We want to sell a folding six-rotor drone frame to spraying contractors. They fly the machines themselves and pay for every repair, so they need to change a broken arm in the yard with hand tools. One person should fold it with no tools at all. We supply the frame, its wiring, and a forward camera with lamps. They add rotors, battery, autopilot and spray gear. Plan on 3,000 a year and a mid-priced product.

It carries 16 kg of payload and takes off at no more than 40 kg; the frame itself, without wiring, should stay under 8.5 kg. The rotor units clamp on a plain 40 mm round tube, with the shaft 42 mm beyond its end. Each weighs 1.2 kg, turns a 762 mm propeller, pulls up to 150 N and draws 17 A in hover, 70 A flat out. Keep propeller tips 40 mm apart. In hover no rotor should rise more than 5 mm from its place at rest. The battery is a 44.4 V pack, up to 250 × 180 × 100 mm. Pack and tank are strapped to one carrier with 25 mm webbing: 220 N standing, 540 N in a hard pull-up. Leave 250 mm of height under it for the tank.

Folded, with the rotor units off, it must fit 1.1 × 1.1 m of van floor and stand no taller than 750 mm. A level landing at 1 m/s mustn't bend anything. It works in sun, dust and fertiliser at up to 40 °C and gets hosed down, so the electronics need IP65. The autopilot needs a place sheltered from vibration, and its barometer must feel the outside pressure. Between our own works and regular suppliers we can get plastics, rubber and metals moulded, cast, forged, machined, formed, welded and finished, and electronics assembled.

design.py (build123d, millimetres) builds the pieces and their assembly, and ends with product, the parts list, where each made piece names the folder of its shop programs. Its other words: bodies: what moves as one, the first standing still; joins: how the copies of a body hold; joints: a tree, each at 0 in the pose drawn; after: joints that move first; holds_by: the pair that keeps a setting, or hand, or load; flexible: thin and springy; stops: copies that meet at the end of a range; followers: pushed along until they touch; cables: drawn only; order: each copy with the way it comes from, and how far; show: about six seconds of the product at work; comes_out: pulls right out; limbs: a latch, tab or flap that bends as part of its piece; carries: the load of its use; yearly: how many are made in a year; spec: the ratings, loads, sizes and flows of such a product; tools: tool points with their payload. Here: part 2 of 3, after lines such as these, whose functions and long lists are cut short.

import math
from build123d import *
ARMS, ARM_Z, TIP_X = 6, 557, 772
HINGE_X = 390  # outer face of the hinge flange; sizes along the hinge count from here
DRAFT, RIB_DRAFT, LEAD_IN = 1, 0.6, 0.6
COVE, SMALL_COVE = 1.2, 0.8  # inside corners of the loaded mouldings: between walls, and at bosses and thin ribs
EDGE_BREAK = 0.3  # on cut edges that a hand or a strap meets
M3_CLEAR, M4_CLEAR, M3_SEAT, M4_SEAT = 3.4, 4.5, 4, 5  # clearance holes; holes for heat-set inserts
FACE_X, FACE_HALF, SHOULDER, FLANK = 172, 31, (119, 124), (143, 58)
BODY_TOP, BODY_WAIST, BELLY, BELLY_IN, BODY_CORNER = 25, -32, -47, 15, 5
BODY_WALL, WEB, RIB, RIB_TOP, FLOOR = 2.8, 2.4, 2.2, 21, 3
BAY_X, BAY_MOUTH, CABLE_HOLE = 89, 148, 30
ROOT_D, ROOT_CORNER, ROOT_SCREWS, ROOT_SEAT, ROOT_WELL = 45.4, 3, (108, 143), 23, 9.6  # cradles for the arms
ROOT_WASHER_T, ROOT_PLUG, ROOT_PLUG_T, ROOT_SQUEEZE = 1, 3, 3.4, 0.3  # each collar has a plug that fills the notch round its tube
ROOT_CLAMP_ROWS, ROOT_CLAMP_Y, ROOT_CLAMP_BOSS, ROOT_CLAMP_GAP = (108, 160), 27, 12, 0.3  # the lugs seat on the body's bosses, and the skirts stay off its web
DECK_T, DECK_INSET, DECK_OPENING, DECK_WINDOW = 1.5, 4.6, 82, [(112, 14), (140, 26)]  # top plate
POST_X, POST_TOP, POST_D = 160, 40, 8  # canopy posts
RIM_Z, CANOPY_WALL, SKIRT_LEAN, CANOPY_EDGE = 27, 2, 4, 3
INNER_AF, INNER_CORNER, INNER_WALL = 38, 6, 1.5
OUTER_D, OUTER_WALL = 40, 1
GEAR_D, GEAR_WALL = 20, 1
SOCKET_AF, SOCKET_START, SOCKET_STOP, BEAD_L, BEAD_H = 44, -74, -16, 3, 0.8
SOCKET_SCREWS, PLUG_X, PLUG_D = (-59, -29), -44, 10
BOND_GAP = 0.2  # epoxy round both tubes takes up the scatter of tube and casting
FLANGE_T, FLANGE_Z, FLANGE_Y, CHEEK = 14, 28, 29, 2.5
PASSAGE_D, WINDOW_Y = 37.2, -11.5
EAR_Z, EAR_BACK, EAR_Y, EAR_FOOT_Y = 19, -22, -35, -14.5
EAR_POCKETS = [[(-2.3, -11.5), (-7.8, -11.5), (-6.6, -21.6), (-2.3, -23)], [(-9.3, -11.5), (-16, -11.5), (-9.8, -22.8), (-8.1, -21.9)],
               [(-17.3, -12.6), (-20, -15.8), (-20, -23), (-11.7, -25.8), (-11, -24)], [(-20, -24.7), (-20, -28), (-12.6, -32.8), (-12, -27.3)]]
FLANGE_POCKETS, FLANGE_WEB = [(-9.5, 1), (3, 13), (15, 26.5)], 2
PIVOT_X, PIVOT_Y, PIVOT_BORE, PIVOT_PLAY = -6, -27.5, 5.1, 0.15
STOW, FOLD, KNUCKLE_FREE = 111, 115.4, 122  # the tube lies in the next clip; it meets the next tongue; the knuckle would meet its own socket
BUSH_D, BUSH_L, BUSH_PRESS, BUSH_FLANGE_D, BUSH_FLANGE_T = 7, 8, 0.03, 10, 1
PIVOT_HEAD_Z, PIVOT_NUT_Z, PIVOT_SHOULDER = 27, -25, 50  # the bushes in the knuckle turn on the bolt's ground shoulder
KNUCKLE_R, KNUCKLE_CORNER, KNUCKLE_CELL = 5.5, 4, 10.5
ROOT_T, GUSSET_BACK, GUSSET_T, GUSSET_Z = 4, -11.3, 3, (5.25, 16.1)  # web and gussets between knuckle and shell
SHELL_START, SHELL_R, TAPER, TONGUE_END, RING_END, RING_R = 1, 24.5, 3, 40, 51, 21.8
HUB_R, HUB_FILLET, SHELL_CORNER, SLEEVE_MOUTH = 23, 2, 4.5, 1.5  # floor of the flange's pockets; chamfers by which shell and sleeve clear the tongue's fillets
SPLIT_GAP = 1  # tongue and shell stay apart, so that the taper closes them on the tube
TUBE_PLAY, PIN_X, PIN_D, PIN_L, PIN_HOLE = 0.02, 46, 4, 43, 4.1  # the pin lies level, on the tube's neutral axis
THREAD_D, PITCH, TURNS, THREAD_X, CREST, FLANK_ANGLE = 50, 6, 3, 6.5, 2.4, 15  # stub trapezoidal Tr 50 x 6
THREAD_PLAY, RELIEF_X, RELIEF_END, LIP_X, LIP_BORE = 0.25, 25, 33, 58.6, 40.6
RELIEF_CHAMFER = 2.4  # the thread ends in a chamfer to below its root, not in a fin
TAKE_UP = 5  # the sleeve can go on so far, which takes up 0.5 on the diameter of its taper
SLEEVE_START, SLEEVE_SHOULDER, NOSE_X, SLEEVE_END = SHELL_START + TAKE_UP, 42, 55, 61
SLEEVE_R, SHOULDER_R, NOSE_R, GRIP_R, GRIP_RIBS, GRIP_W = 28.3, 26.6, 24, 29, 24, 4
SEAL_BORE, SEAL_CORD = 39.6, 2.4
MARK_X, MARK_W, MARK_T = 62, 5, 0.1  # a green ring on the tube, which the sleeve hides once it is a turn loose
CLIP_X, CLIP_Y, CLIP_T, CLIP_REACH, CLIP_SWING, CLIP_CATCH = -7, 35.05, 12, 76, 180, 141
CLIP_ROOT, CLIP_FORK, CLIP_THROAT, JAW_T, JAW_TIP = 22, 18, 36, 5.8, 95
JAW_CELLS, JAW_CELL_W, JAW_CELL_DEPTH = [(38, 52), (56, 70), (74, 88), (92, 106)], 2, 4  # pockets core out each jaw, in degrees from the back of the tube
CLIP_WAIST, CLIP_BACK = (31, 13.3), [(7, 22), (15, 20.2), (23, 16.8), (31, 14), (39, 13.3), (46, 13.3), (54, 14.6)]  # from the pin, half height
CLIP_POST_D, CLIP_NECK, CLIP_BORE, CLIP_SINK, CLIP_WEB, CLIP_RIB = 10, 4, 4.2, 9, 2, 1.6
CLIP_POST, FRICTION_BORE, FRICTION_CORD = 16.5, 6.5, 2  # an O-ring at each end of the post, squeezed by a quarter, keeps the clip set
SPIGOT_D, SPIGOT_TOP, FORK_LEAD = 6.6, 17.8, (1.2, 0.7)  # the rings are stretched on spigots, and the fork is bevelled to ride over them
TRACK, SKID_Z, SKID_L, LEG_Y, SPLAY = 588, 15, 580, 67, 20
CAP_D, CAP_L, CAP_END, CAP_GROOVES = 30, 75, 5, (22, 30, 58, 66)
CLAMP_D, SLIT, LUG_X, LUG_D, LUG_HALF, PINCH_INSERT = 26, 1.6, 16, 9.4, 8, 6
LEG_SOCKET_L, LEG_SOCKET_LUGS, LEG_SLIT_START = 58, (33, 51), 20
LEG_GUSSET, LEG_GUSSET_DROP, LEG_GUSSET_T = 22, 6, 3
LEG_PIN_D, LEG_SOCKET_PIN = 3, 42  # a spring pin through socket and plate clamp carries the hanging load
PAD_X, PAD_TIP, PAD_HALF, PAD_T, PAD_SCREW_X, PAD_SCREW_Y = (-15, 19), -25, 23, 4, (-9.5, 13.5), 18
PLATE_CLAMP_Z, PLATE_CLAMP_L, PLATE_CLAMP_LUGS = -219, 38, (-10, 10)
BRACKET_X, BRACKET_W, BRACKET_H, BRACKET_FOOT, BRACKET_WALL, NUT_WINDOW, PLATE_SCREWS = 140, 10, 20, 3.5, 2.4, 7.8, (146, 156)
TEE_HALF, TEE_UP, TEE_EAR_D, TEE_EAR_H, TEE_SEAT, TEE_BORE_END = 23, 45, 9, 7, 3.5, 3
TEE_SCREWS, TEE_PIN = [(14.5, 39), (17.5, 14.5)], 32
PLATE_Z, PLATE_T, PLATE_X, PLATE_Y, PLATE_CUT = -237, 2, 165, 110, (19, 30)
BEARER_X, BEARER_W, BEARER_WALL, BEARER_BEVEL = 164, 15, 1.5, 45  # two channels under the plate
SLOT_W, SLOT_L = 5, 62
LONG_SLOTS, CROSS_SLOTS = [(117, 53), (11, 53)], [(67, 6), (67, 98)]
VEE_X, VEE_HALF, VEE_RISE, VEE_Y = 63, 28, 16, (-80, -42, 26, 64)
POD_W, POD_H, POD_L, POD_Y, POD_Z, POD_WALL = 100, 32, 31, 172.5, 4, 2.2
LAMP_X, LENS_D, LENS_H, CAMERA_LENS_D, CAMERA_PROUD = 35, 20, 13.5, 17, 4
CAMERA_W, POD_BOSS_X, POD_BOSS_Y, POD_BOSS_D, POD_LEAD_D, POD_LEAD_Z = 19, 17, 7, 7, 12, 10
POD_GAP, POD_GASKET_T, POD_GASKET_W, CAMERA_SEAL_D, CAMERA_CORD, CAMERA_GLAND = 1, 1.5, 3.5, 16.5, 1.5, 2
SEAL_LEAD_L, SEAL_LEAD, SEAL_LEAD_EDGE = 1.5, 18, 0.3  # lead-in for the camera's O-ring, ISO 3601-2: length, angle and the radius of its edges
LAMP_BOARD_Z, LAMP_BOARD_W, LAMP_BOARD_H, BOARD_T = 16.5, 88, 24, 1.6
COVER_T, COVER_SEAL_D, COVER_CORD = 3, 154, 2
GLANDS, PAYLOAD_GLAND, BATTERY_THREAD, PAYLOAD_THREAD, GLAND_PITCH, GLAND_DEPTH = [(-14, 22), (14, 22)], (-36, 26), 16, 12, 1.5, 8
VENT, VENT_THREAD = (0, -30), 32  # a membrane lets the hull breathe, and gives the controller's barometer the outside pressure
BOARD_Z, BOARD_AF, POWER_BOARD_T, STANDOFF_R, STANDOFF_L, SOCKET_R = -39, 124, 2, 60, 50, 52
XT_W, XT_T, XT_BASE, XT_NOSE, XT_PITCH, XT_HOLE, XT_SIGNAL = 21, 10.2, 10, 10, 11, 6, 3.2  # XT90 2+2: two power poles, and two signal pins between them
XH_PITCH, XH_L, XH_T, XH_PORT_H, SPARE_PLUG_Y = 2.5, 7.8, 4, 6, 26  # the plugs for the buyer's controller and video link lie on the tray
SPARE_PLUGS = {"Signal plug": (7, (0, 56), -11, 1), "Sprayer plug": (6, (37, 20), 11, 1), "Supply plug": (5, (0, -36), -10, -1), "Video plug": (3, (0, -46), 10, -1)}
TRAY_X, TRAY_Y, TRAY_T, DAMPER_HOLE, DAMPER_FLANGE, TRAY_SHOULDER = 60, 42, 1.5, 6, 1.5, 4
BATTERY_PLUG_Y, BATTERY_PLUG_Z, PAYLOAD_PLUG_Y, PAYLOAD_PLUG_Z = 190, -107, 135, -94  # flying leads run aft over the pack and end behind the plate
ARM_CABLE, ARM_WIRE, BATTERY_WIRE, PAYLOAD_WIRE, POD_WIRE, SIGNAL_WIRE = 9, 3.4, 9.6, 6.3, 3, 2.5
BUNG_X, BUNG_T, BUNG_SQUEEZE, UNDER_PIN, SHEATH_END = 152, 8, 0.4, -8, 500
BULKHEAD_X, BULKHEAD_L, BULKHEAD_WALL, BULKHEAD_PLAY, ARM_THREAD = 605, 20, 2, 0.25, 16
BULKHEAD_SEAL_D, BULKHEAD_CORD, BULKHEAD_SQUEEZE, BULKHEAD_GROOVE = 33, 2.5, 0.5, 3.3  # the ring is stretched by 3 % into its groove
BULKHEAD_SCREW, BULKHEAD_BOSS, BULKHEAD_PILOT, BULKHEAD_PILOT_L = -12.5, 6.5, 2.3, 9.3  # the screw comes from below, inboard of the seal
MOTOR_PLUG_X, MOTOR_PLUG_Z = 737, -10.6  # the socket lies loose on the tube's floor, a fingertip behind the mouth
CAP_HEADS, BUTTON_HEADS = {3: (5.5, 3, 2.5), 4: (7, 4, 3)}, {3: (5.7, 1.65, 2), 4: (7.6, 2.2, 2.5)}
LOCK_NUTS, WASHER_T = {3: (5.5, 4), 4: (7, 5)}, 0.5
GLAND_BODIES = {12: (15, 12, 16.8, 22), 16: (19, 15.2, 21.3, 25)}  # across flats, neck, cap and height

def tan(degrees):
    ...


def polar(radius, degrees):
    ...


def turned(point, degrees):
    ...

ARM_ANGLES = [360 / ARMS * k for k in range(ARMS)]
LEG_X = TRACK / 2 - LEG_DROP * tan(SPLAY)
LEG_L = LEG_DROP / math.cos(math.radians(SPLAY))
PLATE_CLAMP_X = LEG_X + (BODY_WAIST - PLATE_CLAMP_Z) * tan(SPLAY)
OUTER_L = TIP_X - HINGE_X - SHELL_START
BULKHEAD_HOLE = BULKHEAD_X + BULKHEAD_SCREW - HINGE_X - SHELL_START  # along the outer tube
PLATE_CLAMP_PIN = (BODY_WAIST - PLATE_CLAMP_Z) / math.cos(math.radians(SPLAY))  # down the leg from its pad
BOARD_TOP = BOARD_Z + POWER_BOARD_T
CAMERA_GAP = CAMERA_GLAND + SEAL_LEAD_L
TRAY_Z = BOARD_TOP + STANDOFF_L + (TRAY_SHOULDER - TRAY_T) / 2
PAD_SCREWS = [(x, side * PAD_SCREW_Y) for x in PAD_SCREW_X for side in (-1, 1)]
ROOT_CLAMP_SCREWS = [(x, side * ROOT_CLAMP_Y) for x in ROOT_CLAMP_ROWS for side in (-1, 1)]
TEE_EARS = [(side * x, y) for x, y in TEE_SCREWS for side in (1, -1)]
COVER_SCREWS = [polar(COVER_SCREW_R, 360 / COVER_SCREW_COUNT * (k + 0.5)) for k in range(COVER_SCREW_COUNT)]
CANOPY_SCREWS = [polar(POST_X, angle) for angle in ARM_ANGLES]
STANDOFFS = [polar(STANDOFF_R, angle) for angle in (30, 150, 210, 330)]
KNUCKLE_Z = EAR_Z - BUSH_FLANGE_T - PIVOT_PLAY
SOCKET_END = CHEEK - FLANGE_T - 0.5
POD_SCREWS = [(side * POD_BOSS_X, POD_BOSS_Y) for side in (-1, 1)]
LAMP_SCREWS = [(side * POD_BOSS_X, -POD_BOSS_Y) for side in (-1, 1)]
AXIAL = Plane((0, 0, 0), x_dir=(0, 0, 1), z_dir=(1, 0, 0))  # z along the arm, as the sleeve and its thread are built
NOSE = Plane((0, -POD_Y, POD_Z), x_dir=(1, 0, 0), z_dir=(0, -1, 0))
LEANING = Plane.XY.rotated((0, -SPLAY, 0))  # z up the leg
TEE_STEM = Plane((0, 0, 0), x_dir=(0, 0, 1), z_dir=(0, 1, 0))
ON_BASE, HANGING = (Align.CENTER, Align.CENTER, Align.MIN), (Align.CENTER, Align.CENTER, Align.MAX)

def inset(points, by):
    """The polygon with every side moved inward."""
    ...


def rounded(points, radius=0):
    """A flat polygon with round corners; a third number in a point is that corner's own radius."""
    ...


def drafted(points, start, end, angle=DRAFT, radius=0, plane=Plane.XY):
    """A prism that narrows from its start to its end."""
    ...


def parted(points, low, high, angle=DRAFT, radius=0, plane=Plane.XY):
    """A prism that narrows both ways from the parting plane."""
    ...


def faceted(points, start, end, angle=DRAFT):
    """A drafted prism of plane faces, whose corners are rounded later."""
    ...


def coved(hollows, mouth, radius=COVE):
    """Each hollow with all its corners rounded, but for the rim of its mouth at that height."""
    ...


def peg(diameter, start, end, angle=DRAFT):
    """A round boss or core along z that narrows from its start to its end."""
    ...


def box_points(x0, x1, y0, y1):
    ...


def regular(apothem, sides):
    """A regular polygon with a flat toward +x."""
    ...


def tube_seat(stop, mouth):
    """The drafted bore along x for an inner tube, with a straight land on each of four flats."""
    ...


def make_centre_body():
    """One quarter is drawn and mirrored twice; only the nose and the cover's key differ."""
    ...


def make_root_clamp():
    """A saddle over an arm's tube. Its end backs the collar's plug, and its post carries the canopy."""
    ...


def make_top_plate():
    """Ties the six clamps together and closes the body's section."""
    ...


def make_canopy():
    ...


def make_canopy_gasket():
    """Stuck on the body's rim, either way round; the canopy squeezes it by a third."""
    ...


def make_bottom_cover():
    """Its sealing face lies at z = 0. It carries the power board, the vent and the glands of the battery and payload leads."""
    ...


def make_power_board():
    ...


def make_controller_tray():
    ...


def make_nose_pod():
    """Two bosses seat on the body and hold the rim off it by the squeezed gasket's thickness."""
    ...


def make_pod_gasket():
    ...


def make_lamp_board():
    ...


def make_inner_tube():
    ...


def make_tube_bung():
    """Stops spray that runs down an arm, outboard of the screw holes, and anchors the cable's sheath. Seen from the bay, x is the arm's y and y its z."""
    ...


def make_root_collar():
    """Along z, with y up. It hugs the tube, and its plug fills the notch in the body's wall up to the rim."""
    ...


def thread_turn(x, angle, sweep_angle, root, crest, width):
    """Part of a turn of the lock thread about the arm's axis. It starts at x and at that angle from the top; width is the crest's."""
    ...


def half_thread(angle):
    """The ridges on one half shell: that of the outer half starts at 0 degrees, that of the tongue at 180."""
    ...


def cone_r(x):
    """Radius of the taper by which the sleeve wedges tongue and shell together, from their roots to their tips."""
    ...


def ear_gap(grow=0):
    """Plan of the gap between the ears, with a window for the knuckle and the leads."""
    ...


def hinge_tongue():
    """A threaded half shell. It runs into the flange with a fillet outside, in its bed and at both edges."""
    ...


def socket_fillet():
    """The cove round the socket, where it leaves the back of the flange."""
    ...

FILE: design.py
def make_inner_hinge():
    flange = [(0, FLANGE_Y, 0.5), (-FLANGE_T, FLANGE_Y, 0.5), (-FLANGE_T, -6, 6), (EAR_BACK, -15, 3), (EAR_BACK, -29, 3), (-13, EAR_Y, 3), (0, EAR_Y, 4)]
    hub = Solid.revolve(Plane.XZ * rounded(box_points(-FLANGE_T, 0, -HUB_R, 0)), 360, Axis.X)
    with BuildPart() as pockets:
        for y0, y1 in FLANGE_POCKETS:
            pocket = (faceted(box_points(CHEEK - FLANGE_T, -CHEEK, y0, y1), FLANGE_Z, FLANGE_WEB / 2) - hub).solid()
            add(coved(pocket.fillet(HUB_FILLET, pocket.edges().filter_by(GeomType.ELLIPSE)), FLANGE_Z, FLANGE_WEB / 2))
        for corners in EAR_POCKETS:
            add(coved(faceted(corners, FLANGE_Z, EAR_Z + CHEEK), FLANGE_Z, SMALL_COVE))
        mirror(about=Plane.XY)
    with BuildPart() as hinge:
        add(parted(flange, -FLANGE_Z, FLANGE_Z, RIB_DRAFT))
        add(socket_fillet())
        add(pockets.part, mode=Mode.SUBTRACT)
        add(drafted(ear_gap(), -EAR_Z, EAR_Z, 0), mode=Mode.SUBTRACT)
        extrude(Plane.YZ.offset(SOCKET_START) * rounded(regular(SOCKET_AF / 2, 8), INNER_CORNER + 3), amount=SOCKET_END - SOCKET_START)
        extrude(Plane.YZ.offset(SOCKET_START) * rounded(regular(SOCKET_AF / 2 + BEAD_H, 8), INNER_CORNER + 3 + BEAD_H), amount=BEAD_L)
        add(hinge_tongue())
        # Post for the clip
        add(parted(box_points(CLIP_X - CLIP_NECK / 2, CLIP_X + CLIP_NECK / 2, FLANGE_Y - 1, CLIP_Y), -CLIP_POST, CLIP_POST, RIB_DRAFT))
        with Locations((CLIP_X, CLIP_Y)):
            add([peg(d, way * start, way * end, RIB_DRAFT) for d, start, end in ((CLIP_POST_D, 0, CLIP_POST), (SPIGOT_D, CLIP_POST, SPIGOT_TOP)) for way in (1, -1)])
            Cylinder(CLIP_BORE / 2, 2 * SPIGOT_TOP, mode=Mode.SUBTRACT)
        add(tube_seat(SOCKET_STOP, SOCKET_START), mode=Mode.SUBTRACT)
        add(AXIAL * peg(PASSAGE_D, SOCKET_STOP, 0, RIB_DRAFT), mode=Mode.SUBTRACT)
        with Locations(*[(x, 0) for x in SOCKET_SCREWS]):
            Cylinder(M3_CLEAR / 2, SOCKET_AF, mode=Mode.SUBTRACT)
            Cylinder(M3_CLEAR / 2, SOCKET_AF, rotation=(90, 0, 0), mode=Mode.SUBTRACT)
        with Locations((PLUG_X, 0)):
            Cylinder(PLUG_D / 2, SOCKET_AF, mode=Mode.SUBTRACT)
        with Locations((PIVOT_X, PIVOT_Y)):
            Cylinder(PIVOT_BORE / 2, 2 * FLANGE_Z, mode=Mode.SUBTRACT)
            add([peg(9.3, PIVOT_HEAD_Z, FLANGE_Z, -DRAFT), drafted(regular(LOCK_NUTS[4][0] / 2 + 0.05, 6), PIVOT_NUT_Z, -FLANGE_Z, -DRAFT)], mode=Mode.SUBTRACT)
    return hinge.part


def shell_corner(grow=0):
    """What is cut off both inner corners of the half shell, for the fillets at the tongue's edges."""
    edge = -SPLIT_GAP / 2
    return drafted(inset([(-1, edge - SHELL_CORNER - 1), (SHELL_CORNER + 1, edge + 1), (-1, edge + 1)], -grow), -FLANGE_Z, FLANGE_Z, 0)


def outer_hinge_blank():
    """The outer half before the holes for its bushes and its pin."""
    bore, web, edge = OUTER_D / 2 + BOND_GAP, SHELL_START - ROOT_T, WINDOW_Y - 0.5
    flat, corner = (Vector(PIVOT_X, PIVOT_Y) + Vector(turned((x, KNUCKLE_R - 0.3), KNUCKLE_FREE)) for x in (0, -KNUCKLE_CORNER))
    knuckle = [(SHELL_START, edge), (web, edge), (web, PIVOT_Y + 3), (flat.X, flat.Y), (corner.X, corner.Y), (SHELL_START, corner.Y + 0.5)]
    with BuildPart() as shell:
        with BuildSketch():
            Polygon((SHELL_START - 0.8, bore), (TONGUE_END + 1, bore), (TONGUE_END + 1, RING_R), (TONGUE_END, cone_r(TONGUE_END)), (SHELL_START - 0.4, cone_r(SHELL_START - 0.4)), align=None)
        revolve(axis=Axis.X)
        add(half_thread(0))
        split(bisect_by=Plane.XZ.offset(SPLIT_GAP / 2), keep=Keep.TOP)
        add(shell_corner(), mode=Mode.SUBTRACT)
    with BuildPart() as grid:
        with Locations(Plane.XZ.offset(-PIVOT_Y)), Locations((PIVOT_X, 0)), GridLocations(0, KNUCKLE_CELL, 1, 3):
            add([drafted(box_points(2, KNUCKLE_R - 1, -3.7, 3.7), 1, 2 * KNUCKLE_R, -DRAFT), drafted(box_points(-2 * KNUCKLE_R, 0.2, -3.7, 3.7), KNUCKLE_R - 0.7, 2 * KNUCKLE_R, -DRAFT)])
        with Locations((PIVOT_X, PIVOT_Y)):
            Cylinder(KNUCKLE_R - 0.5, 2 * KNUCKLE_Z, mode=Mode.SUBTRACT)
    with BuildPart() as hinge:
        add(parted(knuckle, -KNUCKLE_Z, KNUCKLE_Z, RIB_DRAFT))
        with Locations((PIVOT_X, PIVOT_Y)):
            add([peg(2 * KNUCKLE_R - 0.1, 0, way * KNUCKLE_Z, RIB_DRAFT) for way in (1, -1)])
        # Gussets carry the unlocked arm and its rotor from the knuckle into the shell
        add([drafted(box_points(GUSSET_BACK + 0.3, web + 1, way * z - GUSSET_T / 2, way * z + GUSSET_T / 2), -PIVOT_Y, -edge + 0.3, RIB_DRAFT, plane=Plane.XZ) for z in GUSSET_Z for way in (1, -1)])
        add(grid.part, mode=Mode.SUBTRACT)
        Cylinder(bore - 3, -3 * GUSSET_BACK, rotation=(0, 90, 0), mode=Mode.SUBTRACT)  # leaves a shoulder for the tube
        add(shell.part)
        with BuildSketch():
            Polygon((TONGUE_END + 0.3, bore), (RING_END, bore + 0.12), (RING_END, RING_R), (TONGUE_END + 0.5, RING_R), align=None)
        revolve(axis=Axis.X)
    return hinge.part


def make_outer_hinge():
    with BuildPart() as hinge:
        add(outer_hinge_blank())
        with Locations((PIVOT_X, PIVOT_Y)):
            Cylinder(BUSH_D / 2, 2 * KNUCKLE_Z, mode=Mode.SUBTRACT)
        with Locations((PIN_X, 0)):
            Cylinder(PIN_HOLE / 2, THREAD_D, rotation=(90, 0, 0), mode=Mode.SUBTRACT)
    return hinge.part


def sleeve_blank():
    """The lock sleeve along z, before its thread is cut."""
    taper_end, hoop_end = TONGUE_END + TAKE_UP, RELIEF_END + 1
    with BuildPart() as ribs:
        with PolarLocations(0, GRIP_RIBS):
            add(drafted(box_points(SHOULDER_R - 1, GRIP_R, -GRIP_W / 2, GRIP_W / 2), SLEEVE_START, SLEEVE_SHOULDER + 2, RIB_DRAFT))
        add(peg(2 * SHOULDER_R, SLEEVE_SHOULDER + 1, 0, -30), mode=Mode.INTERSECT)
    with BuildPart() as sleeve:
        with BuildSketch(Plane.XZ):
            Polygon((cone_r(SLEEVE_START) + SLEEVE_MOUTH, SLEEVE_START), (SLEEVE_R, SLEEVE_START), (SLEEVE_R - (hoop_end - SLEEVE_START) * tan(RIB_DRAFT), hoop_end), (SHOULDER_R + 0.4, SLEEVE_SHOULDER),
                    (NOSE_R + 0.1, NOSE_X), (NOSE_R, SLEEVE_END - 1.2), (NOSE_R - 1.2, SLEEVE_END),
                    (LIP_BORE / 2, SLEEVE_END), (LIP_BORE / 2, LIP_X), (cone_r(taper_end) - (LIP_X - taper_end) * tan(RIB_DRAFT), LIP_X),
                    (cone_r(taper_end), taper_end), (cone_r(SLEEVE_START + SLEEVE_MOUTH), SLEEVE_START + SLEEVE_MOUTH), align=None)
        revolve(axis=Axis.Z)
        add(ribs.part)
    return sleeve.part


def make_lock_sleeve():
    root = THREAD_D / 2 + THREAD_PLAY
    relief = root + 0.1
    with BuildPart() as sleeve:
        add(sleeve_blank())
        for k in range(-1, TURNS + 1):
            add(thread_turn(THREAD_X + PITCH * k + THREAD_PLAY / 2, 0, 360, cone_r(RELIEF_END) - 0.2, root, CREST + THREAD_PLAY), mode=Mode.SUBTRACT)
        with BuildSketch(Plane.XZ):
            Polygon((0, RELIEF_X - RELIEF_CHAMFER), (relief - RELIEF_CHAMFER, RELIEF_X - RELIEF_CHAMFER), (relief, RELIEF_X), (relief, RELIEF_END), (0, RELIEF_END), align=None)
        revolve(axis=Axis.Z, mode=Mode.SUBTRACT)
    return sleeve.part


def clip_blank():
    """The stowage clip as moulded, about its pin; the jaws point toward -x."""
    seat, throat, half = OUTER_D / 2 + 0.2, CLIP_THROAT / 2, CLIP_T / 2
    neck = CLIP_REACH + math.sqrt(seat ** 2 - throat ** 2)
    jaw = seat + JAW_T
    side = [(-half + 0.4, CLIP_FORK), (half + 0.5, CLIP_FORK), (half + 0.5, CLIP_ROOT), (-CLIP_BACK[0][0] - 3, CLIP_ROOT, 12), (-CLIP_WAIST[0], CLIP_WAIST[1], 36),
            (-CLIP_REACH + jaw - 1, CLIP_WAIST[1], 14), (-CLIP_REACH + jaw * tan(21), jaw, jaw - 0.5), (-CLIP_REACH - jaw * tan(8), jaw, jaw - 0.5), (-neck - 3.5, throat + JAW_T - 0.6, 6),
            (-JAW_TIP + 0.5, throat + JAW_T + 1.4, 1.5), (-JAW_TIP, throat + 2.8, 1.2), (-neck - 3.5, throat, 6), (-neck, throat), (-CLIP_REACH, throat / 2)]
    cells = [inset([(-x0, low * (h0 - CLIP_RIB)), (-x0, high * (h0 - CLIP_RIB)), (-x1 - bulge * abs(high), high * (h1 - CLIP_RIB)), (-x1 - bulge * abs(low), low * (h1 - CLIP_RIB))], CLIP_RIB / 2)
             for (x0, h0), (x1, h1), bulge in zip(CLIP_BACK, CLIP_BACK[1:], (0, 0, 0, 0, 0, 3)) for low, high in ((-1, -1 / 3), (-1 / 3, 1 / 3), (1 / 3, 1))]
    inner, outer = (seat + (JAW_T + way * JAW_CELL_W) / 2 for way in (-1, 1))
    jaw_cells = [[(x - CLIP_REACH, way * z) for x, z in (polar(inner, start), polar(outer, start), polar(outer, end), polar(inner, end))] for start, end in JAW_CELLS for way in (-1, 1)]
    jaw_cells += [box_points(4.5 - JAW_TIP, 0.5 - neck, way * (throat + 2.2), way * (throat + 2.2 + JAW_CELL_W)) for way in (-1, 1)]
    bevel = [(half - FORK_LEAD[0], CLIP_FORK), (half, CLIP_FORK + FORK_LEAD[1]), (half, -CLIP_FORK - FORK_LEAD[1]), (half - FORK_LEAD[0], -CLIP_FORK)]
    with BuildPart() as clip:
        add(parted(side + [(p[0], -p[1], *p[2:]) for p in reversed(side)], -half, half, RIB_DRAFT, plane=Plane.XZ))
        with Locations(Plane.XZ.shift_origin((-CLIP_REACH, 0, 0))):
            add([peg(2 * seat, 0, way * half, -RIB_DRAFT) for way in (-1, 1)], mode=Mode.SUBTRACT)
        add([drafted(cell, way * half, way * CLIP_WEB / 2, plane=Plane.XZ) for cell in cells for way in (-1, 1)], mode=Mode.SUBTRACT)
        add([drafted(cell, way * half, way * (half - JAW_CELL_DEPTH), plane=Plane.XZ) for cell in jaw_cells for way in (-1, 1)], mode=Mode.SUBTRACT)
        with BuildSketch(Plane.YZ.offset(0.4 - half)):
            Polygon(*bevel, *[(-y, z) for y, z in reversed(bevel)], align=None)
        extrude(amount=CLIP_T, mode=Mode.SUBTRACT)
        with BuildSketch():
            Rectangle(CLIP_T, 2 * CLIP_T, align=(Align.MIN, Align.CENTER))
            Circle(half, mode=Mode.SUBTRACT)
        extrude(amount=CLIP_ROOT + 1, both=True, mode=Mode.SUBTRACT)
    return clip.part


def make_stowage_clip():
    with BuildPart() as clip:
        add(clip_blank())
        Cylinder(CLIP_BORE / 2, 2 * CLIP_ROOT, mode=Mode.SUBTRACT)
        add(peg(CLIP_SINK, CLIP_ROOT, CLIP_ROOT - 3, 45), mode=Mode.SUBTRACT)
    return clip.part


def make_pivot_bush():
    with BuildPart() as bush:
        Cylinder((BUSH_D + BUSH_PRESS) / 2, BUSH_L, align=ON_BASE)
        chamfer(bush.edges().sort_by(Axis.Z)[-1], 0.3)
        Cylinder(BUSH_FLANGE_D / 2, BUSH_FLANGE_T, align=HANGING)
        Cylinder(PIVOT_BORE / 2, 2 * FLANGE_Z, mode=Mode.SUBTRACT)
    return bush.part


def make_tube_pin():
    """Shorter than the ring is wide, so that the sleeve passes over it and keeps it in."""
    with BuildPart() as pin:
        Cylinder(PIN_D / 2, PIN_L, align=ON_BASE)
    return pin.part


def plain_tube(diameter, wall, length):
    with BuildPart() as tube:
        with BuildSketch():
            Circle(diameter / 2)
            Circle(diameter / 2 - wall, mode=Mode.SUBTRACT)
        extrude(amount=length)
    return tube.part


def make_outer_tube():
    with BuildPart() as tube:
        add(plain_tube(OUTER_D, OUTER_WALL, OUTER_L))
        chamfer(tube.edges().filter_by(GeomType.CIRCLE), EDGE_BREAK)
        with Locations((0, 0, PIN_X - SHELL_START)):
            Cylinder(PIN_HOLE / 2, OUTER_D, rotation=(90, 0, 0), mode=Mode.SUBTRACT)
        with Locations((0, 0, BULKHEAD_HOLE)):
            Cylinder(M3_CLEAR / 2, OUTER_D, rotation=(0, -90, 0), align=ON_BASE, mode=Mode.SUBTRACT)  # underneath, for the bulkhead's screw
    return tube.part


# Landing gear

def pinch_lugs(heights):
    """Lugs on the outer side of a collar along z."""
    with BuildPart() as lugs:
        for z in heights:
            outline = [(GEAR_D / 2 - 2, z - LUG_D / 2), (LUG_X + LUG_D / 2, z - LUG_D / 2, 4), (LUG_X + LUG_D / 2, z + LUG_D / 2, 4), (GEAR_D / 2 - 2, z + LUG_D / 2)]
            add(parted(outline, -LUG_HALF, LUG_HALF, 2, plane=Plane.XZ))
    return lugs.part


def pinch_holes(heights):
    """For each pair of lugs: a screw from behind, into an insert in front."""
    with BuildPart() as holes:
        for z in heights:
            with Locations(Plane.XZ.shift_origin((LUG_X, 0, z))):
                Cylinder(M3_CLEAR / 2, 2 * LUG_HALF)
                add(peg(M3_SEAT, LUG_HALF, LUG_HALF - PINCH_INSERT, 0))
    return holes.part


def gear_core(mouth, end):
    """The tapered hole along z that the mould leaves for a leg or skid; it is drilled and reamed to the tube's size."""
    return peg(GEAR_D - 0.4, mouth, end, RIB_DRAFT)


def gear_bore(mouth, end):
    """The reamed bore along z, with a lead-in at its mouth."""
    return peg(GEAR_D, mouth, end, 0) + peg(GEAR_D + 2 * LEAD_IN, mouth, mouth + math.copysign(2 * LEAD_IN, end - mouth), 45)


def pinch_slit(start, mouth):
    return drafted(box_points(0, LUG_X + LUG_D, -SLIT / 2, SLIT / 2), start, mouth, -RIB_DRAFT)


def pin_hole(z):
    """The hole along y for a spring pin through a leg and its collar."""
    return Pos(0, 0, z) * Plane.XZ.location * peg(LEG_PIN_D, -CLAMP_D, CLAMP_D, 0)


def pad_profile():
    """The leg socket's pad, drafted from the slit's plane; its tip leans as the leg does."""
    return parted([(PAD_TIP + PAD_T * tan(SPLAY), -PAD_T), (PAD_X[1] + 1, -PAD_T), (PAD_X[1] + 1, 2), (PAD_TIP - 2 * tan(SPLAY), 2)], -PAD_HALF, PAD_HALF, RIB_DRAFT, plane=Plane.XZ)


def leg_socket_blank():
    """The leg socket as moulded, about the point where the leg's axis meets the pad; +x is outward."""
    lugs = [-s for s in LEG_SOCKET_LUGS]
    gusset = [(-LEG_GUSSET, GEAR_D / 2), (-LEG_GUSSET, -LEG_GUSSET_DROP), (1 - CLAMP_D / 2, 1 - LEG_SOCKET_L), (1.5 - CLAMP_D / 2, GEAR_D / 2)]
    with BuildPart() as socket:
        add(pad_profile())
        add(drafted([(PAD_X[0], -PAD_HALF, 5), (PAD_X[1] - 0.5, -PAD_HALF, 4), (PAD_X[1], 0), (PAD_X[1] - 0.5, PAD_HALF, 4), (PAD_X[0], PAD_HALF, 5), (PAD_TIP - 1, 0)], -PAD_T, 0, 0), mode=Mode.INTERSECT)
        with Locations(LEANING):
            add(peg(CLAMP_D, GEAR_D / 2, -LEG_SOCKET_L, 0))
            add([pinch_lugs(lugs), parted(gusset, -LEG_GUSSET_T / 2, LEG_GUSSET_T / 2, plane=Plane.XZ)])
            add([gear_core(-LEG_SOCKET_L, GEAR_D / 2), pinch_slit(-LEG_SLIT_START, -LEG_SOCKET_L), pinch_holes(lugs)], mode=Mode.SUBTRACT)
        split(bisect_by=Plane.XY, keep=Keep.BOTTOM)
    return socket.part


def make_leg_socket():
    with BuildPart() as socket:
        add(leg_socket_blank())
        add([LEANING * gear_bore(-LEG_SOCKET_L, GEAR_D / 2), LEANING * pin_hole(-LEG_SOCKET_PIN)], mode=Mode.SUBTRACT)
        with Locations(*PAD_SCREWS):
            Cylinder(M4_CLEAR / 2, PAD_T, align=HANGING, mode=Mode.SUBTRACT)
    return socket.part


def plate_clamp_blank():
    """The plate clamp as moulded, about the middle of its collar; +x is outward. Two windows in its bracket hold the plate's nuts."""
    foot, half, nose = PLATE_Z - PLATE_CLAMP_Z, PLATE_CLAMP_L / 2, BRACKET_X - PLATE_CLAMP_X
    holes, nut = [x - PLATE_CLAMP_X for x in PLATE_SCREWS], LOCK_NUTS[4][0] / 2 + 0.05
    sill, lintel = foot + BRACKET_FOOT, foot + BRACKET_FOOT + NUT_WINDOW

    def collar(z, into=0):
        return (into - CLAMP_D / 2) / math.cos(math.radians(SPLAY)) - z * tan(SPLAY), z

    top = foot + BRACKET_H + 20 * tan(SPLAY)
    pockets = [[(holes[1] + nut + BRACKET_WALL, sill), collar(sill), collar(lintel), (holes[1] + nut + BRACKET_WALL, lintel)],
               [(nose + BRACKET_WALL, lintel + BRACKET_WALL), collar(lintel + BRACKET_WALL), collar(top - 3), (nose + BRACKET_WALL, foot + BRACKET_H - 1.8)]]
    with BuildPart() as clamp:
        add(parted([(nose, foot + 3), (nose + 3 * tan(SPLAY), foot), collar(foot, 2), collar(top, 2), (nose, foot + BRACKET_H, 3)], -BRACKET_W / 2, BRACKET_W / 2, plane=Plane.XZ))
        add([drafted(pocket, way * BRACKET_W / 2, way * BRACKET_WALL / 2, plane=Plane.XZ) for pocket in pockets for way in (-1, 1)], mode=Mode.SUBTRACT)
        for x in holes:
            add(parted(box_points(x - nut, x + nut, sill, lintel), -BRACKET_W, BRACKET_W, -DRAFT, plane=Plane.XZ), mode=Mode.SUBTRACT)
        with Locations(LEANING):
            Cylinder(CLAMP_D / 2, PLATE_CLAMP_L)
            add(pinch_lugs(PLATE_CLAMP_LUGS))
            add([gear_core(-half, half), pinch_slit(half, -half), pinch_holes(PLATE_CLAMP_LUGS)], mode=Mode.SUBTRACT)
    return clamp.part


def make_plate_clamp():
    with BuildPart() as clamp:
        add(plate_clamp_blank())
        add([LEANING * gear_bore(PLATE_CLAMP_L / 2, -PLATE_CLAMP_L / 2), LEANING * pin_hole(0)], mode=Mode.SUBTRACT)
        with Locations(*[(x - PLATE_CLAMP_X, 0, PLATE_Z - PLATE_CLAMP_Z) for x in PLATE_SCREWS]):
            Cylinder(M4_CLEAR / 2, BRACKET_FOOT + 1, align=ON_BASE, mode=Mode.SUBTRACT)
    return clamp.part


def make_leg_tube():
    """Its foot at z = 0 stands on the skid; its mitred head bears on the body's pad."""
    with BuildPart() as leg:
        add(plain_tube(GEAR_D, GEAR_WALL, LEG_L))
        split(bisect_by=Plane((0, 0, LEG_L - GEAR_D / 2), z_dir=(tan(SPLAY), 0, 1)), keep=Keep.BOTTOM)
        add([pin_hole(LEG_L - GEAR_D / 2 - drop) for drop in (LEG_SOCKET_PIN, PLATE_CLAMP_PIN)] + [Rot(0, 0, 90) * pin_hole(TEE_PIN - GEAR_D / 2)], mode=Mode.SUBTRACT)
    return leg.part


def make_skid_tube():
    return plain_tube(GEAR_D, GEAR_WALL, SKID_L)


def skid_tee_blank():
    """The tee as moulded: x runs along the skid and y up the leg. It is closed under the skid and slit above it; four screws draw it shut on both tubes."""
    (top_x, top_y), (low_x, low_y) = TEE_SCREWS
    web = [(low_x + 3, 0), (low_x + 3, low_y + 3, 2), (top_x, low_y + 9, 6), (top_x, top_y)]
    with BuildPart() as tee:
        Cylinder(CLAMP_D / 2, 2 * TEE_HALF, rotation=(0, 90, 0))
        add(TEE_STEM * peg(CLAMP_D - 0.6, 0, TEE_UP, 0))
        add(parted(web + [(-p[0], *p[1:]) for p in reversed(web)], -TEE_SEAT + 0.3, TEE_SEAT - 0.3))
        with Locations(*TEE_EARS):
            add([peg(TEE_EAR_D, 0, way * TEE_EAR_H) for way in (1, -1)])
            Cylinder(M3_CLEAR / 2, 2 * TEE_SEAT, mode=Mode.SUBTRACT)
            add([peg(5.9, TEE_SEAT, CLAMP_D, -DRAFT), drafted(regular(LOCK_NUTS[3][0] / 2 + 0.05, 6), -TEE_SEAT, -CLAMP_D, -DRAFT)], mode=Mode.SUBTRACT)
        add([Plane.YZ * gear_core(way * TEE_HALF, 0) for way in (1, -1)], mode=Mode.SUBTRACT)
        add([TEE_STEM * gear_core(TEE_UP, 0), drafted(box_points(-SLIT / 2, SLIT / 2, -TEE_UP, TEE_UP), GEAR_D / 4, TEE_UP, -RIB_DRAFT, plane=TEE_STEM)], mode=Mode.SUBTRACT)
    return tee.part


def make_skid_tee():
    with BuildPart() as tee:
        add(skid_tee_blank())
        add([Plane.YZ * gear_bore(-TEE_HALF, TEE_HALF), TEE_STEM * gear_bore(TEE_UP, TEE_BORE_END)], mode=Mode.SUBTRACT)
        with Locations((0, TEE_PIN)):
            Cylinder(LEG_PIN_D / 2, CLAMP_D, mode=Mode.SUBTRACT)
    return tee.part


def make_skid_cap():
    with BuildPart() as cap:
        Cylinder(CAP_D / 2, CAP_L, align=ON_BASE)
        fillet(cap.edges().filter_by(GeomType.CIRCLE), 2.5)
        with Locations(*[(0, 0, z) for z in CAP_GROOVES]):
            Torus(CAP_D / 2 + 0.8, 1.6, mode=Mode.SUBTRACT)
        add(peg(GEAR_D - 0.6, CAP_END, CAP_L, 0), mode=Mode.SUBTRACT)
    return cap.part


def payload_plate_blank():
    """The plate as cut, before its edges are broken."""
    corner = [(PLATE_X, PLATE_Y - PLATE_CUT[1]), (PLATE_X - PLATE_CUT[0], PLATE_Y)]
    half = corner + [(-x, y) for x, y in reversed(corner)]
    with BuildPart() as plate:
        with BuildSketch():
            add(rounded(half + [(-x, -y) for x, y in half], 6))
            for slots, angle in ((LONG_SLOTS, 90), (CROSS_SLOTS, 0)):
                for x, y in slots:
                    with GridLocations(2 * x, 2 * y, 2, 2):
                        SlotOverall(SLOT_L, SLOT_W, rotation=angle, mode=Mode.SUBTRACT)
            with Locations(*[(side * VEE_X, y) for side in (-1, 1) for y in VEE_Y]):
                for side in (-1, 1):
                    SlotCenterPoint((side * VEE_HALF / 2, VEE_RISE / 2), (0, 0), SLOT_W, mode=Mode.SUBTRACT)
            for x in PLATE_SCREWS:
                with GridLocations(2 * x, 2 * LEG_Y, 2, 2):
                    Circle(M4_CLEAR / 2, mode=Mode.SUBTRACT)
        extrude(amount=PLATE_T)
    return plate.part


def make_payload_plate():
    with BuildPart() as plate:
        add(payload_plate_blank())
        chamfer([edge for face in plate.faces().filter_by(Axis.Z) for edge in face.edges()], EDGE_BREAK)
    return plate.part


def make_plate_bearer():
    """A channel along x with its back at z = 0. Its ends are cut back, out of the way of the legs."""
    with BuildPart() as bearer:
        with BuildSketch(Plane.XZ):
            Trapezoid(2 * BEARER_X, BEARER_W, 90 - BEARER_BEVEL, align=(Align.CENTER, Align.MIN))
        extrude(amount=BEARER_W / 2, both=True)
        with Locations((0, 0, BEARER_WALL)):
            Box(2 * BEARER_X, BEARER_W - 2 * BEARER_WALL, BEARER_W, align=ON_BASE, mode=Mode.SUBTRACT)
        for x in PLATE_SCREWS:
            with GridLocations(2 * x, 0, 2, 1):
                Cylinder(M4_CLEAR / 2, BEARER_WALL, align=ON_BASE, mode=Mode.SUBTRACT)
    return bearer.part

# Bought parts

def cap_screw(d, length):
    head, height, key = CAP_HEADS[d]
    with BuildPart() as screw:
        Cylinder(head / 2, height, align=ON_BASE)
        chamfer(screw.edges().sort_by(Axis.Z)[-1], d / 10)
        Cylinder(d / 2, length, align=HANGING)
        add(drafted(regular(key / 2, 6), height, height * 0.45, 0), mode=Mode.SUBTRACT)
    return screw.part


def button_screw(d, length):
    head, height, key = BUTTON_HEADS[d]
    with BuildPart() as screw:
        with BuildSketch(Plane.XZ):
            with BuildLine():
                side = Polyline((key * 0.65, height), (0, height), (0, -length), (d / 2, -length), (d / 2, 0), (head / 2, 0), (head / 2, height * 0.15))
                RadiusArc(side @ 1, side @ 0, -head / 2)
            make_face()
        revolve(axis=Axis.Z)
        add(drafted(regular(key / 2, 6), height, height * 0.35, 0), mode=Mode.SUBTRACT)
    return screw.part


def make_clip_bolt():
    with BuildPart() as screw:
        add([peg(CLIP_SINK - 0.04, 0, -2.48, 45), peg(4, 0, -50, 0)])
        add(drafted(regular(2.5 / 2, 6), 0, -1.6, 0), mode=Mode.SUBTRACT)
    return screw.part


def make_pivot_bolt():
    """z = 0 is the underside of its head; a neck lies between shoulder and thread."""
    with BuildPart() as screw:
        Cylinder(9 / 2, 4, align=ON_BASE)
        chamfer(screw.edges().sort_by(Axis.Z)[-1], 0.4)
        add([peg(5, 0, -PIVOT_SHOULDER, 0), peg(3, -PIVOT_SHOULDER, -PIVOT_SHOULDER - 2, 0), peg(4, -PIVOT_SHOULDER - 2, -PIVOT_SHOULDER - 8, 0)])
        add(drafted(regular(2.5 / 2, 6), 4, 2, 0), mode=Mode.SUBTRACT)
    return screw.part


def make_leg_pin():
    """A slotted spring pin as it sits in its hole, about its middle."""
    with BuildPart() as pin:
        Cylinder(LEG_PIN_D / 2, CLAMP_D)
        chamfer(pin.edges().filter_by(GeomType.CIRCLE), 0.3)
        Cylinder(LEG_PIN_D / 2 - 0.6, CLAMP_D, mode=Mode.SUBTRACT)
        Box(LEG_PIN_D, 0.36, CLAMP_D, align=(Align.MIN, Align.CENTER, Align.CENTER), mode=Mode.SUBTRACT)
    return pin.part


def make_tapping_screw():
    with BuildPart() as screw:
        Cylinder(5.5 / 2, 2.4, align=ON_BASE)
        fillet(screw.edges().sort_by(Axis.Z)[-1], 1)
        Cylinder(2.9 / 2, 7.2, align=HANGING)
        add(peg(2.9, -7.2, -9.5, 26))
    return screw.part


def lock_nut(d):
    flats, height = LOCK_NUTS[d]
    with BuildPart() as nut:
        add(drafted(regular(flats / 2, 6), 0, height * 0.65, 0))
        Cylinder(flats * 0.46, height, align=ON_BASE)
        Cylinder(d / 2, height, align=ON_BASE, mode=Mode.SUBTRACT)
    return nut.part


def make_washer():
    return plain_tube(7, 1.9, WASHER_T)


def make_root_washer():
    return plain_tube(9, 2.5, ROOT_WASHER_T)


def make_lock_mark():
    """A turn of tape round the outer tube, thin enough for the sleeve's lip to pass over it."""
    return plain_tube(OUTER_D + 2 * MARK_T, MARK_T, MARK_W)


def make_tray_screw():
    """z = 0 is the end of its shoulder, which seats on the standoff."""
    with BuildPart() as screw:
        add([peg(7, TRAY_SHOULDER, TRAY_SHOULDER + 3, 0), peg(4, 0, TRAY_SHOULDER, 0), peg(2.2, 0, -1.5, 0), peg(3, -1.5, -7, 0)])
        add(drafted(regular(2 / 2, 6), TRAY_SHOULDER + 3, TRAY_SHOULDER + 1.5, 0), mode=Mode.SUBTRACT)
    return screw.part


def insert(d, length):
    with BuildPart() as brass:
        Cylinder(d / 2 + 0.5, length, align=HANGING)
        Cylinder(d / 2, length, align=HANGING, mode=Mode.SUBTRACT)
    return brass.part


def o_ring(bore, cord):
    with BuildPart() as ring:
        Torus((bore + cord) / 2, cord / 2)
    return ring.part


def make_hole_plug():
    with BuildPart() as plug:
        Cylinder(13 / 2, 1.5, align=ON_BASE)
        chamfer(plug.edges().sort_by(Axis.Z)[-1], 0.4)
        add([peg(PLUG_D - 0.1, 0, -3.1, 0), peg(PLUG_D + 0.6, -3.1, -9, 8)])
        Cylinder(PLUG_D / 2 - 1.1, 9, align=HANGING, mode=Mode.SUBTRACT)
        with Locations((0, 0, -0.8)), PolarLocations(PLUG_D / 2, 4):
            Box(5, 1.4, 9, align=HANGING, mode=Mode.SUBTRACT)  # slots between the fingers
    return plug.part


def make_damper():
    with BuildPart() as grommet:
        with Locations((0, 0, DAMPER_FLANGE / 2), (0, 0, -TRAY_T - DAMPER_FLANGE / 2)):
            Cylinder(9 / 2, DAMPER_FLANGE)
        fillet(grommet.edges().filter_by(GeomType.CIRCLE), 0.6)
        Cylinder(DAMPER_HOLE / 2, TRAY_T, align=HANGING)
        Cylinder(4 / 2, 10, mode=Mode.SUBTRACT)
    return grommet.part


def make_standoff():
    with BuildPart() as standoff:
        add([drafted(regular(5.5 / 2, 6), 0, STANDOFF_L, 0), peg(3, 0, -6, 0)])
        add(peg(3, STANDOFF_L, STANDOFF_L - 8, 0), mode=Mode.SUBTRACT)
    return standoff.part


def cable_gland(size, *cables):
    """cables: diameter, x and y of each hole in its insert."""
    flats, neck, cap, height = GLAND_BODIES[size]
    with BuildPart() as gland:
        add([peg(size, -GLAND_DEPTH, 0, 0), drafted(regular(flats / 2, 6), 0, 3.5, 0), peg(neck, 3.5, 5.5, 0), peg(cap, 5.5, height - 5, 0), peg(cap, height - 5, height, 25)])
        for d, x, y in cables:
            with Locations((x, y)):
                Cylinder(d / 2, 2 * height, mode=Mode.SUBTRACT)
    return gland.part


def make_vent():
    """z = 0 is its sealing face. Air passes six windows in the hood, and the membrane under it."""
    with BuildPart() as vent:
        add([peg(VENT_THREAD, -GLAND_DEPTH, 0, 0), drafted(regular(36 / 2, 6), 0, 5, 0), peg(35, 5, 14, 0)])
        fillet(vent.edges().sort_by(Axis.Z)[-1], 1.5)
        add([peg(26, -GLAND_DEPTH, 5.5, 0), peg(31, 6, 12, 0)], mode=Mode.SUBTRACT)
        with Locations((0, 0, 6)), PolarLocations(16, 6):
            Box(5, 9, 2, align=ON_BASE, mode=Mode.SUBTRACT)
    return vent.part


def xt_outline(wall):
    """XT90 section, long in y; two cut corners key it."""
    x, y = XT_T / 2 - wall, XT_W / 2 - wall
    return [(-x, -y + 2), (-x + 2, -y), (x - 2, -y), (x, -y + 2), (x, y), (-x, y)]


def make_xt_socket():
    with BuildPart() as socket:
        add([drafted(xt_outline(0), 0, XT_BASE, 0), drafted(xt_outline(1), XT_BASE, XT_BASE + XT_NOSE, 0)])
        with Locations((0, 0, XT_BASE)), GridLocations(0, XT_PITCH, 1, 2):
            Cylinder(4.5 / 2, XT_NOSE, align=ON_BASE, mode=Mode.SUBTRACT)
    return socket.part


def make_board_socket():
    with BuildPart() as socket:
        add(make_xt_socket())
        with GridLocations(0, XT_PITCH, 1, 2):
            Cylinder(XT_HOLE / 2 - 0.1, POWER_BOARD_T + 1.5, align=HANGING)
    return socket.part


def make_xt_plug():
    with BuildPart() as plug:
        add(drafted(xt_outline(0), 0, XT_BASE + XT_NOSE, 0))
        add(drafted(xt_outline(1), 0, XT_NOSE, 0), mode=Mode.SUBTRACT)
        with GridLocations(0, XT_PITCH, 1, 2):
            Cylinder(4.5 / 2, XT_NOSE, align=ON_BASE)
    return plug.part


def xh_plug(poles):
    """It lies on its back, its wires toward +y; two rails key it."""
    width = XH_PITCH * poles + 0.8
    with BuildPart() as plug:
        Box(width, XH_L, XH_T, align=ON_BASE)
        with Locations((0, 0, XH_T)), GridLocations(width - 2, 0, 2, 1):
            Box(0.8, XH_L, 0.8, align=ON_BASE)
        with Locations((0, -XH_L / 2, XH_T / 2)), GridLocations(XH_PITCH, 0, poles, 1):
            Box(1, XH_L, 1, mode=Mode.SUBTRACT)
    return plug.part


def make_battery_plug():
    """Its leads enter at z = 0."""
    with BuildPart() as plug:
        with BuildSketch():
            SlotOverall(50, 22)
        extrude(amount=52)
        with Locations((0, 0, 52)), GridLocations(2 * GLANDS[1][0], 0, 2, 1):
            Cylinder(12 / 2, 22, align=HANGING, mode=Mode.SUBTRACT)
    return plug.part


def make_payload_plug():
    """Its lead enters at z = 0; a screw cap shuts it until the sprayer is plugged in."""
    with BuildPart() as plug:
        add([peg(19, 14, 0, 8), peg(21, 14, 40, 0), peg(24, 40, 54, 0)])
    return plug.part


def make_lamp_lens():
    """z = 0 is the inside of the pod's face."""
    with BuildPart() as lens:
        add([peg(LENS_D, 0, POD_WALL + 0.3, 0), peg(LENS_D + 2, 0, -1, 0), peg(LENS_D - 1, -1, -LENS_H + POD_WALL, 33)])
    return lens.part


def make_camera():
    """z = 0 is the front of its body. The lamp board holds it on its collar in the pod."""
    depth, nose = POD_L - POD_WALL - CAMERA_GAP - LAMP_BOARD_Z, CAMERA_GAP + POD_WALL + CAMERA_PROUD
    with BuildPart() as camera:
        Box(CAMERA_W, CAMERA_W, depth, align=HANGING)
        add([peg(CAMERA_LENS_D, 0, nose - SEAL_LEAD_L, 0), peg(CAMERA_LENS_D, nose - SEAL_LEAD_L, nose, SEAL_LEAD)])  # its tapered nose passes through the O-ring
        with Locations((0, 0, nose)):
            Cone(CAMERA_LENS_D / 4, CAMERA_LENS_D / 2 - 1.5, 0.8, align=HANGING, mode=Mode.SUBTRACT)
    return camera.part


# Where the copies go

def facing(x, y, z, way):
    return Location(Plane((x, y, z), z_dir=way))


UP, DOWN, LEFT, RIGHT = (0, 0, 1), (0, 0, -1), (0, 1, 0), (0, -1, 0)
CENTRE = Pos(0, 0, ARM_Z)
POD = CENTRE * NOSE.location
COVER = CENTRE * Pos(0, 0, BELLY)
arms = [CENTRE * Rot(0, 0, angle) for angle in ARM_ANGLES]
hinges = [arm * Pos(HINGE_X, 0) for arm in arms]
pivots = [hinge * Pos(PIVOT_X, PIVOT_Y) for hinge in hinges]
clips = [hinge * Pos(CLIP_X, CLIP_Y) for hinge in hinges]
bulkheads = [arm * Pos(BULKHEAD_X, 0) * Plane.YZ.location for arm in arms]
sides = [CENTRE * Rot(0, 0, angle) for angle in (0, 180)]
pads = [side * Pos(LEG_X, y, BODY_WAIST) for side in sides for y in (-LEG_Y, LEG_Y)]
plate_clamps = [side * Pos(PLATE_CLAMP_X, y, PLATE_CLAMP_Z) for side in sides for y in (-LEG_Y, LEG_Y)]
feet = [pad * LEANING.location * Pos(0, 0, -LEG_L) for pad in pads]
skids = [side * facing(TRACK / 2, -SKID_L / 2, SKID_Z - ARM_Z, LEFT) for side in sides]
tees = [foot * Plane.YZ.location for foot in feet]
lugs = [pad * LEANING.location * Pos(LUG_X, 0, -s) for pad in pads for s in LEG_SOCKET_LUGS] + [clamp * LEANING.location * Pos(LUG_X, 0, s) for clamp in plate_clamps for s in PLATE_CLAMP_LUGS]
PAD_SEAT = PAD_T - (PAD_SCREW_Y - 3.5) * tan(RIB_DRAFT)
NOSE_WALL = POD_Y - FACE_X + BODY_WALL + (BODY_TOP + 1 - POD_Z - POD_BOSS_Y + 2.75) * tan(DRAFT)

places = {
    "Body insert": [CENTRE * Pos(x, y, POST_TOP) for x, y in CANOPY_SCREWS] + [CENTRE * facing(x, y, BELLY, DOWN) for x, y in COVER_SCREWS]
    + [CENTRE * Pos(x, y, BOARD_Z) for x, y in STANDOFFS] + [POD * facing(x, y, 0, DOWN) for x, y in POD_SCREWS],
    "Frame insert": [pad * facing(x, y, 0, DOWN) for pad in pads for x, y in PAD_SCREWS] + [arm * Pos(x, y, ROOT_CLAMP_BOSS) for arm in arms for x, y in ROOT_CLAMP_SCREWS],
    "Pinch insert": [lug * facing(0, -LUG_HALF, 0, RIGHT) for lug in lugs],
    "Canopy washer": [CENTRE * Pos(x, y, POST_TOP + CANOPY_WALL) for x, y in CANOPY_SCREWS],
    "Canopy screw": [CENTRE * Pos(x, y, POST_TOP + CANOPY_WALL + WASHER_T) for x, y in CANOPY_SCREWS],
    "Cover screw": [COVER * facing(x, y, -COVER_T, DOWN) for x, y in COVER_SCREWS],
    "Gland": [COVER * facing(x, y, -COVER_T, DOWN) for x, y in GLANDS],
    "Payload gland": [COVER * facing(*PAYLOAD_GLAND, -COVER_T, DOWN)],
    "Vent": [COVER * facing(*VENT, -COVER_T, DOWN)],
    **{name: [CENTRE * Pos(x, side * SPARE_PLUG_Y, TRAY_Z + TRAY_T) * Rot(0, 0, 90 - 90 * side)] for name, (_, _, x, side) in SPARE_PLUGS.items()},
    "Standoff": [CENTRE * Pos(x, y, BOARD_TOP) for x, y in STANDOFFS],
    "Damper": [CENTRE * Pos(x, y, TRAY_Z + TRAY_T) for x, y in STANDOFFS],
    "Tray screw": [CENTRE * Pos(x, y, BOARD_TOP + STANDOFF_L) for x, y in STANDOFFS],
    "Board socket": [arm * Pos(SOCKET_R, 0, BOARD_TOP) for arm in arms],
    "Arm plug": [arm * Pos(SOCKET_R, 0, BOARD_TOP + XT_BASE) for arm in arms],
    "Motor socket": [arm * Pos(MOTOR_PLUG_X, 0, MOTOR_PLUG_Z) * AXIAL.location for arm in arms],
    "Arm gland": bulkheads,
    "Bulkhead seal": [bulkhead * Pos(0, 0, -BULKHEAD_WALL - BULKHEAD_GROOVE / 2) for bulkhead in bulkheads],
    "Bulkhead screw": [arm * facing(BULKHEAD_X + BULKHEAD_SCREW, 0, -OUTER_D / 2, DOWN) for arm in arms],
    "Lamp lens": [POD * Pos(side * LAMP_X, 0, POD_L - POD_WALL) for side in (-1, 1)],
    "Lamp screw": [POD * facing(x, y, LAMP_BOARD_Z - BOARD_T, DOWN) for x, y in LAMP_SCREWS],
    "Pod screw": [POD * facing(x, y, -NOSE_WALL, DOWN) for x, y in POD_SCREWS],
    "Tube bung": [arm * Pos(BUNG_X, 0) * Plane.YZ.location for arm in arms],
    "Root washer": [arm * facing(x, 0, -ROOT_SEAT, DOWN) for arm in arms for x in ROOT_SCREWS],
    "Root screw": [arm * facing(x, 0, -ROOT_SEAT - ROOT_WASHER_T, DOWN) for arm in arms for x in ROOT_SCREWS]
    + [arm * Pos(x, 0, ROOT_SEAT + DECK_T) for arm in arms for x in ROOT_SCREWS],
    "Top screw": [arm * Pos(x, y, ROOT_SEAT + DECK_T) for arm in arms for x, y in ROOT_CLAMP_SCREWS],
    "Hinge screw": [hinge * facing(x, way[1] * SOCKET_AF / 2, way[2] * SOCKET_AF / 2, way) for hinge in hinges for x in SOCKET_SCREWS for way in (UP, DOWN, LEFT, RIGHT)],
    "Hole plug": [hinge * facing(PLUG_X, 0, way[2] * SOCKET_AF / 2, way) for hinge in hinges for way in (UP, DOWN)],
    "Pivot bush": [pivot * facing(0, 0, -way[2] * KNUCKLE_Z, way) for pivot in pivots for way in (DOWN, UP)],
    "Pivot bolt": [pivot * Pos(0, 0, PIVOT_HEAD_Z) for pivot in pivots],
    "Pivot nut": [pivot * Pos(0, 0, PIVOT_NUT_Z) * Rot(180, 0, 0) for pivot in pivots],
    "Tube pin": [hinge * facing(PIN_X, -PIN_L / 2, 0, LEFT) for hinge in hinges],
    "Friction ring": [clip * facing(0, 0, way[2] * (CLIP_FORK + CLIP_POST) / 2, way) for clip in clips for way in (UP, DOWN)],
    "Clip bolt": [clip * Pos(0, 0, CLIP_ROOT) for clip in clips],
    "Clip nut": [clip * facing(0, 0, -CLIP_ROOT, DOWN) for clip in clips],
    "Pad screw": [pad * facing(x, y, -PAD_SEAT, DOWN) for pad in pads for x, y in PAD_SCREWS],
    "Pinch screw": [lug * facing(0, LUG_HALF, 0, LEFT) for lug in lugs],
    "Leg pin": [place for pad, clamp, tee in zip(pads, plate_clamps, tees)
                for place in (pad * LEANING.location * Pos(0, 0, -LEG_SOCKET_PIN) * facing(0, 0, 0, LEFT), clamp * LEANING.location * facing(0, 0, 0, LEFT), tee * Pos(0, TEE_PIN) * Rot(0, 0, 90))],
    "Tee screw": [tee * Pos(x, y, TEE_SEAT) for tee in tees for x, y in TEE_EARS],
    "Tee nut": [tee * Pos(x, y, -TEE_SEAT) * Rot(180, 0, 0) for tee in tees for x, y in TEE_EARS],
    "Plate bearer": [CENTRE * Pos(0, y, PLATE_Z - PLATE_T) * Rot(180, 0, 0) for y in (-LEG_Y, LEG_Y)],
    "Plate screw": [clamp * facing(x - PLATE_CLAMP_X, 0, PLATE_Z - PLATE_T - BEARER_WALL - PLATE_CLAMP_Z, DOWN) for clamp in plate_clamps for x in PLATE_SCREWS],
    "Plate nut": [clamp * Pos(x - PLATE_CLAMP_X, 0, PLATE_Z + BRACKET_FOOT - PLATE_CLAMP_Z) for clamp in plate_clamps for x in PLATE_SCREWS],
    "Front cap": [facing(side * TRACK / 2, -SKID_L / 2 - CAP_END, SKID_Z, LEFT) for side in (1, -1)],
    "Rear cap": [facing(side * TRACK / 2, SKID_L / 2 + CAP_END, SKID_Z, RIGHT) for side in (1, -1)],
}


def copies(where, piece):
    return [place * piece for place in (places[where] if isinstance(where, str) else where)]


if __name__ == "__main__":
    assembly = Compound(children=[
        CENTRE * make_centre_body(),  # Centre body-1
        CENTRE * make_canopy(),  # Canopy-1
        CENTRE * Pos(0, 0, BODY_TOP) * make_canopy_gasket(),  # Canopy gasket-1
        *copies("Canopy washer", make_washer()),  # Canopy washer
        *copies("Canopy screw", button_screw(3, 8)),  # Canopy screw
        *copies("Body insert", insert(3, 6)),  # Body insert
        COVER * make_bottom_cover(),  # Bottom cover-1
        COVER * Pos(0, 0, -0.4 * COVER_CORD) * o_ring(COVER_SEAL_D, COVER_CORD),  # Cover seal-1
        *copies("Cover screw", button_screw(3, 8)),  # Cover screw
        *copies("Gland", cable_gland(BATTERY_THREAD, (BATTERY_WIRE, 0, 0))),  # Gland
        *copies("Payload gland", cable_gland(PAYLOAD_THREAD, (PAYLOAD_WIRE, 0, 0))),  # Payload gland
        *copies("Vent", make_vent()),  # Vent
        CENTRE * Pos(0, BATTERY_PLUG_Y, BATTERY_PLUG_Z) * Rot(-90, 0, 0) * make_battery_plug(),  # Battery plug-1
        CENTRE * facing(PAYLOAD_GLAND[0], PAYLOAD_PLUG_Y, PAYLOAD_PLUG_Z, LEFT) * make_payload_plug(),  # Payload plug-1
        CENTRE * Pos(0, 0, BOARD_Z) * make_power_board(),  # Power board-1
        *copies("Board socket", make_board_socket()),  # Board socket
        *copies("Arm plug", make_xt_plug()),  # Arm plug
        *copies("Standoff", make_standoff()),  # Standoff
        CENTRE * Pos(0, 0, TRAY_Z) * make_controller_tray(),  # Controller tray-1
        *copies("Damper", make_damper()),  # Damper
        *copies("Tray screw", make_tray_screw()),  # Tray screw
        *copies("Signal plug", xh_plug(SPARE_PLUGS["Signal plug"][0])),  # Signal plug
        *copies("Sprayer plug", xh_plug(SPARE_PLUGS["Sprayer plug"][0])),  # Sprayer plug
        *copies("Supply plug", xh_plug(SPARE_PLUGS["Supply plug"][0])),  # Supply plug
        *copies("Video plug", xh_plug(SPARE_PLUGS["Video plug"][0])),  # Video plug
        POD * make_pod_gasket(),  # Pod gasket-1
        POD * make_nose_pod(),  # Nose pod-1
        *copies("Lamp lens", make_lamp_lens()),  # Lamp lens
        POD * Pos(0, 0, POD_L - POD_WALL - CAMERA_GAP) * make_camera(),  # Camera-1
        POD * Pos(0, 0, POD_L - POD_WALL - CAMERA_GLAND / 2) * o_ring(CAMERA_SEAL_D, CAMERA_CORD),  # Camera seal-1
        POD * Pos(0, 0, LAMP_BOARD_Z - BOARD_T) * make_lamp_board(),  # Lamp board-1
        *copies("Lamp screw", make_tapping_screw()),  # Lamp screw
        *copies("Pod screw", cap_screw(3, 10)),  # Pod screw
        *copies([arm * Pos(BAY_X, 0) for arm in arms], make_inner_tube()),  # Inner tube
        *copies([arm * Pos(FACE_X, 0) * Plane.YZ.location for arm in arms], make_root_collar()),  # Root collar
        *copies("Tube bung", make_tube_bung()),  # Tube bung
        *copies("Root washer", make_root_washer()),  # Root washer
        *copies("Root screw", cap_screw(4, 12)),  # Root screw
        *copies(arms, make_root_clamp()),  # Root clamp
        CENTRE * Pos(0, 0, ROOT_SEAT) * make_top_plate(),  # Top plate-1
        *copies("Top screw", cap_screw(4, 20)),  # Top screw
        *copies(hinges, make_inner_hinge()),  # Inner hinge
        *copies("Hinge screw", button_screw(3, 8)),  # Hinge screw
        *copies("Hole plug", make_hole_plug()),  # Hole plug
        *copies("Pivot bush", make_pivot_bush()),  # Pivot bush
        *copies("Pivot bolt", make_pivot_bolt()),  # Pivot bolt
        *copies("Pivot nut", lock_nut(4)),  # Pivot nut
        *copies(hinges, make_outer_hinge()),  # Outer hinge
        *copies([hinge * Pos(SHELL_START, 0) * AXIAL.location for hinge in hinges], make_outer_tube()),  # Outer tube
        *copies("Tube pin", make_tube_pin()),  # Tube pin
        *copies([hinge * Pos(RING_END + SEAL_CORD / 2, 0) * AXIAL.location for hinge in hinges], o_ring(SEAL_BORE, SEAL_CORD)),  # Sleeve seal
        *copies([hinge * Pos(MARK_X, 0) * AXIAL.location for hinge in hinges], make_lock_mark()),  # Lock mark
        *copies([hinge * AXIAL.location for hinge in hinges], make_lock_sleeve()),  # Lock sleeve
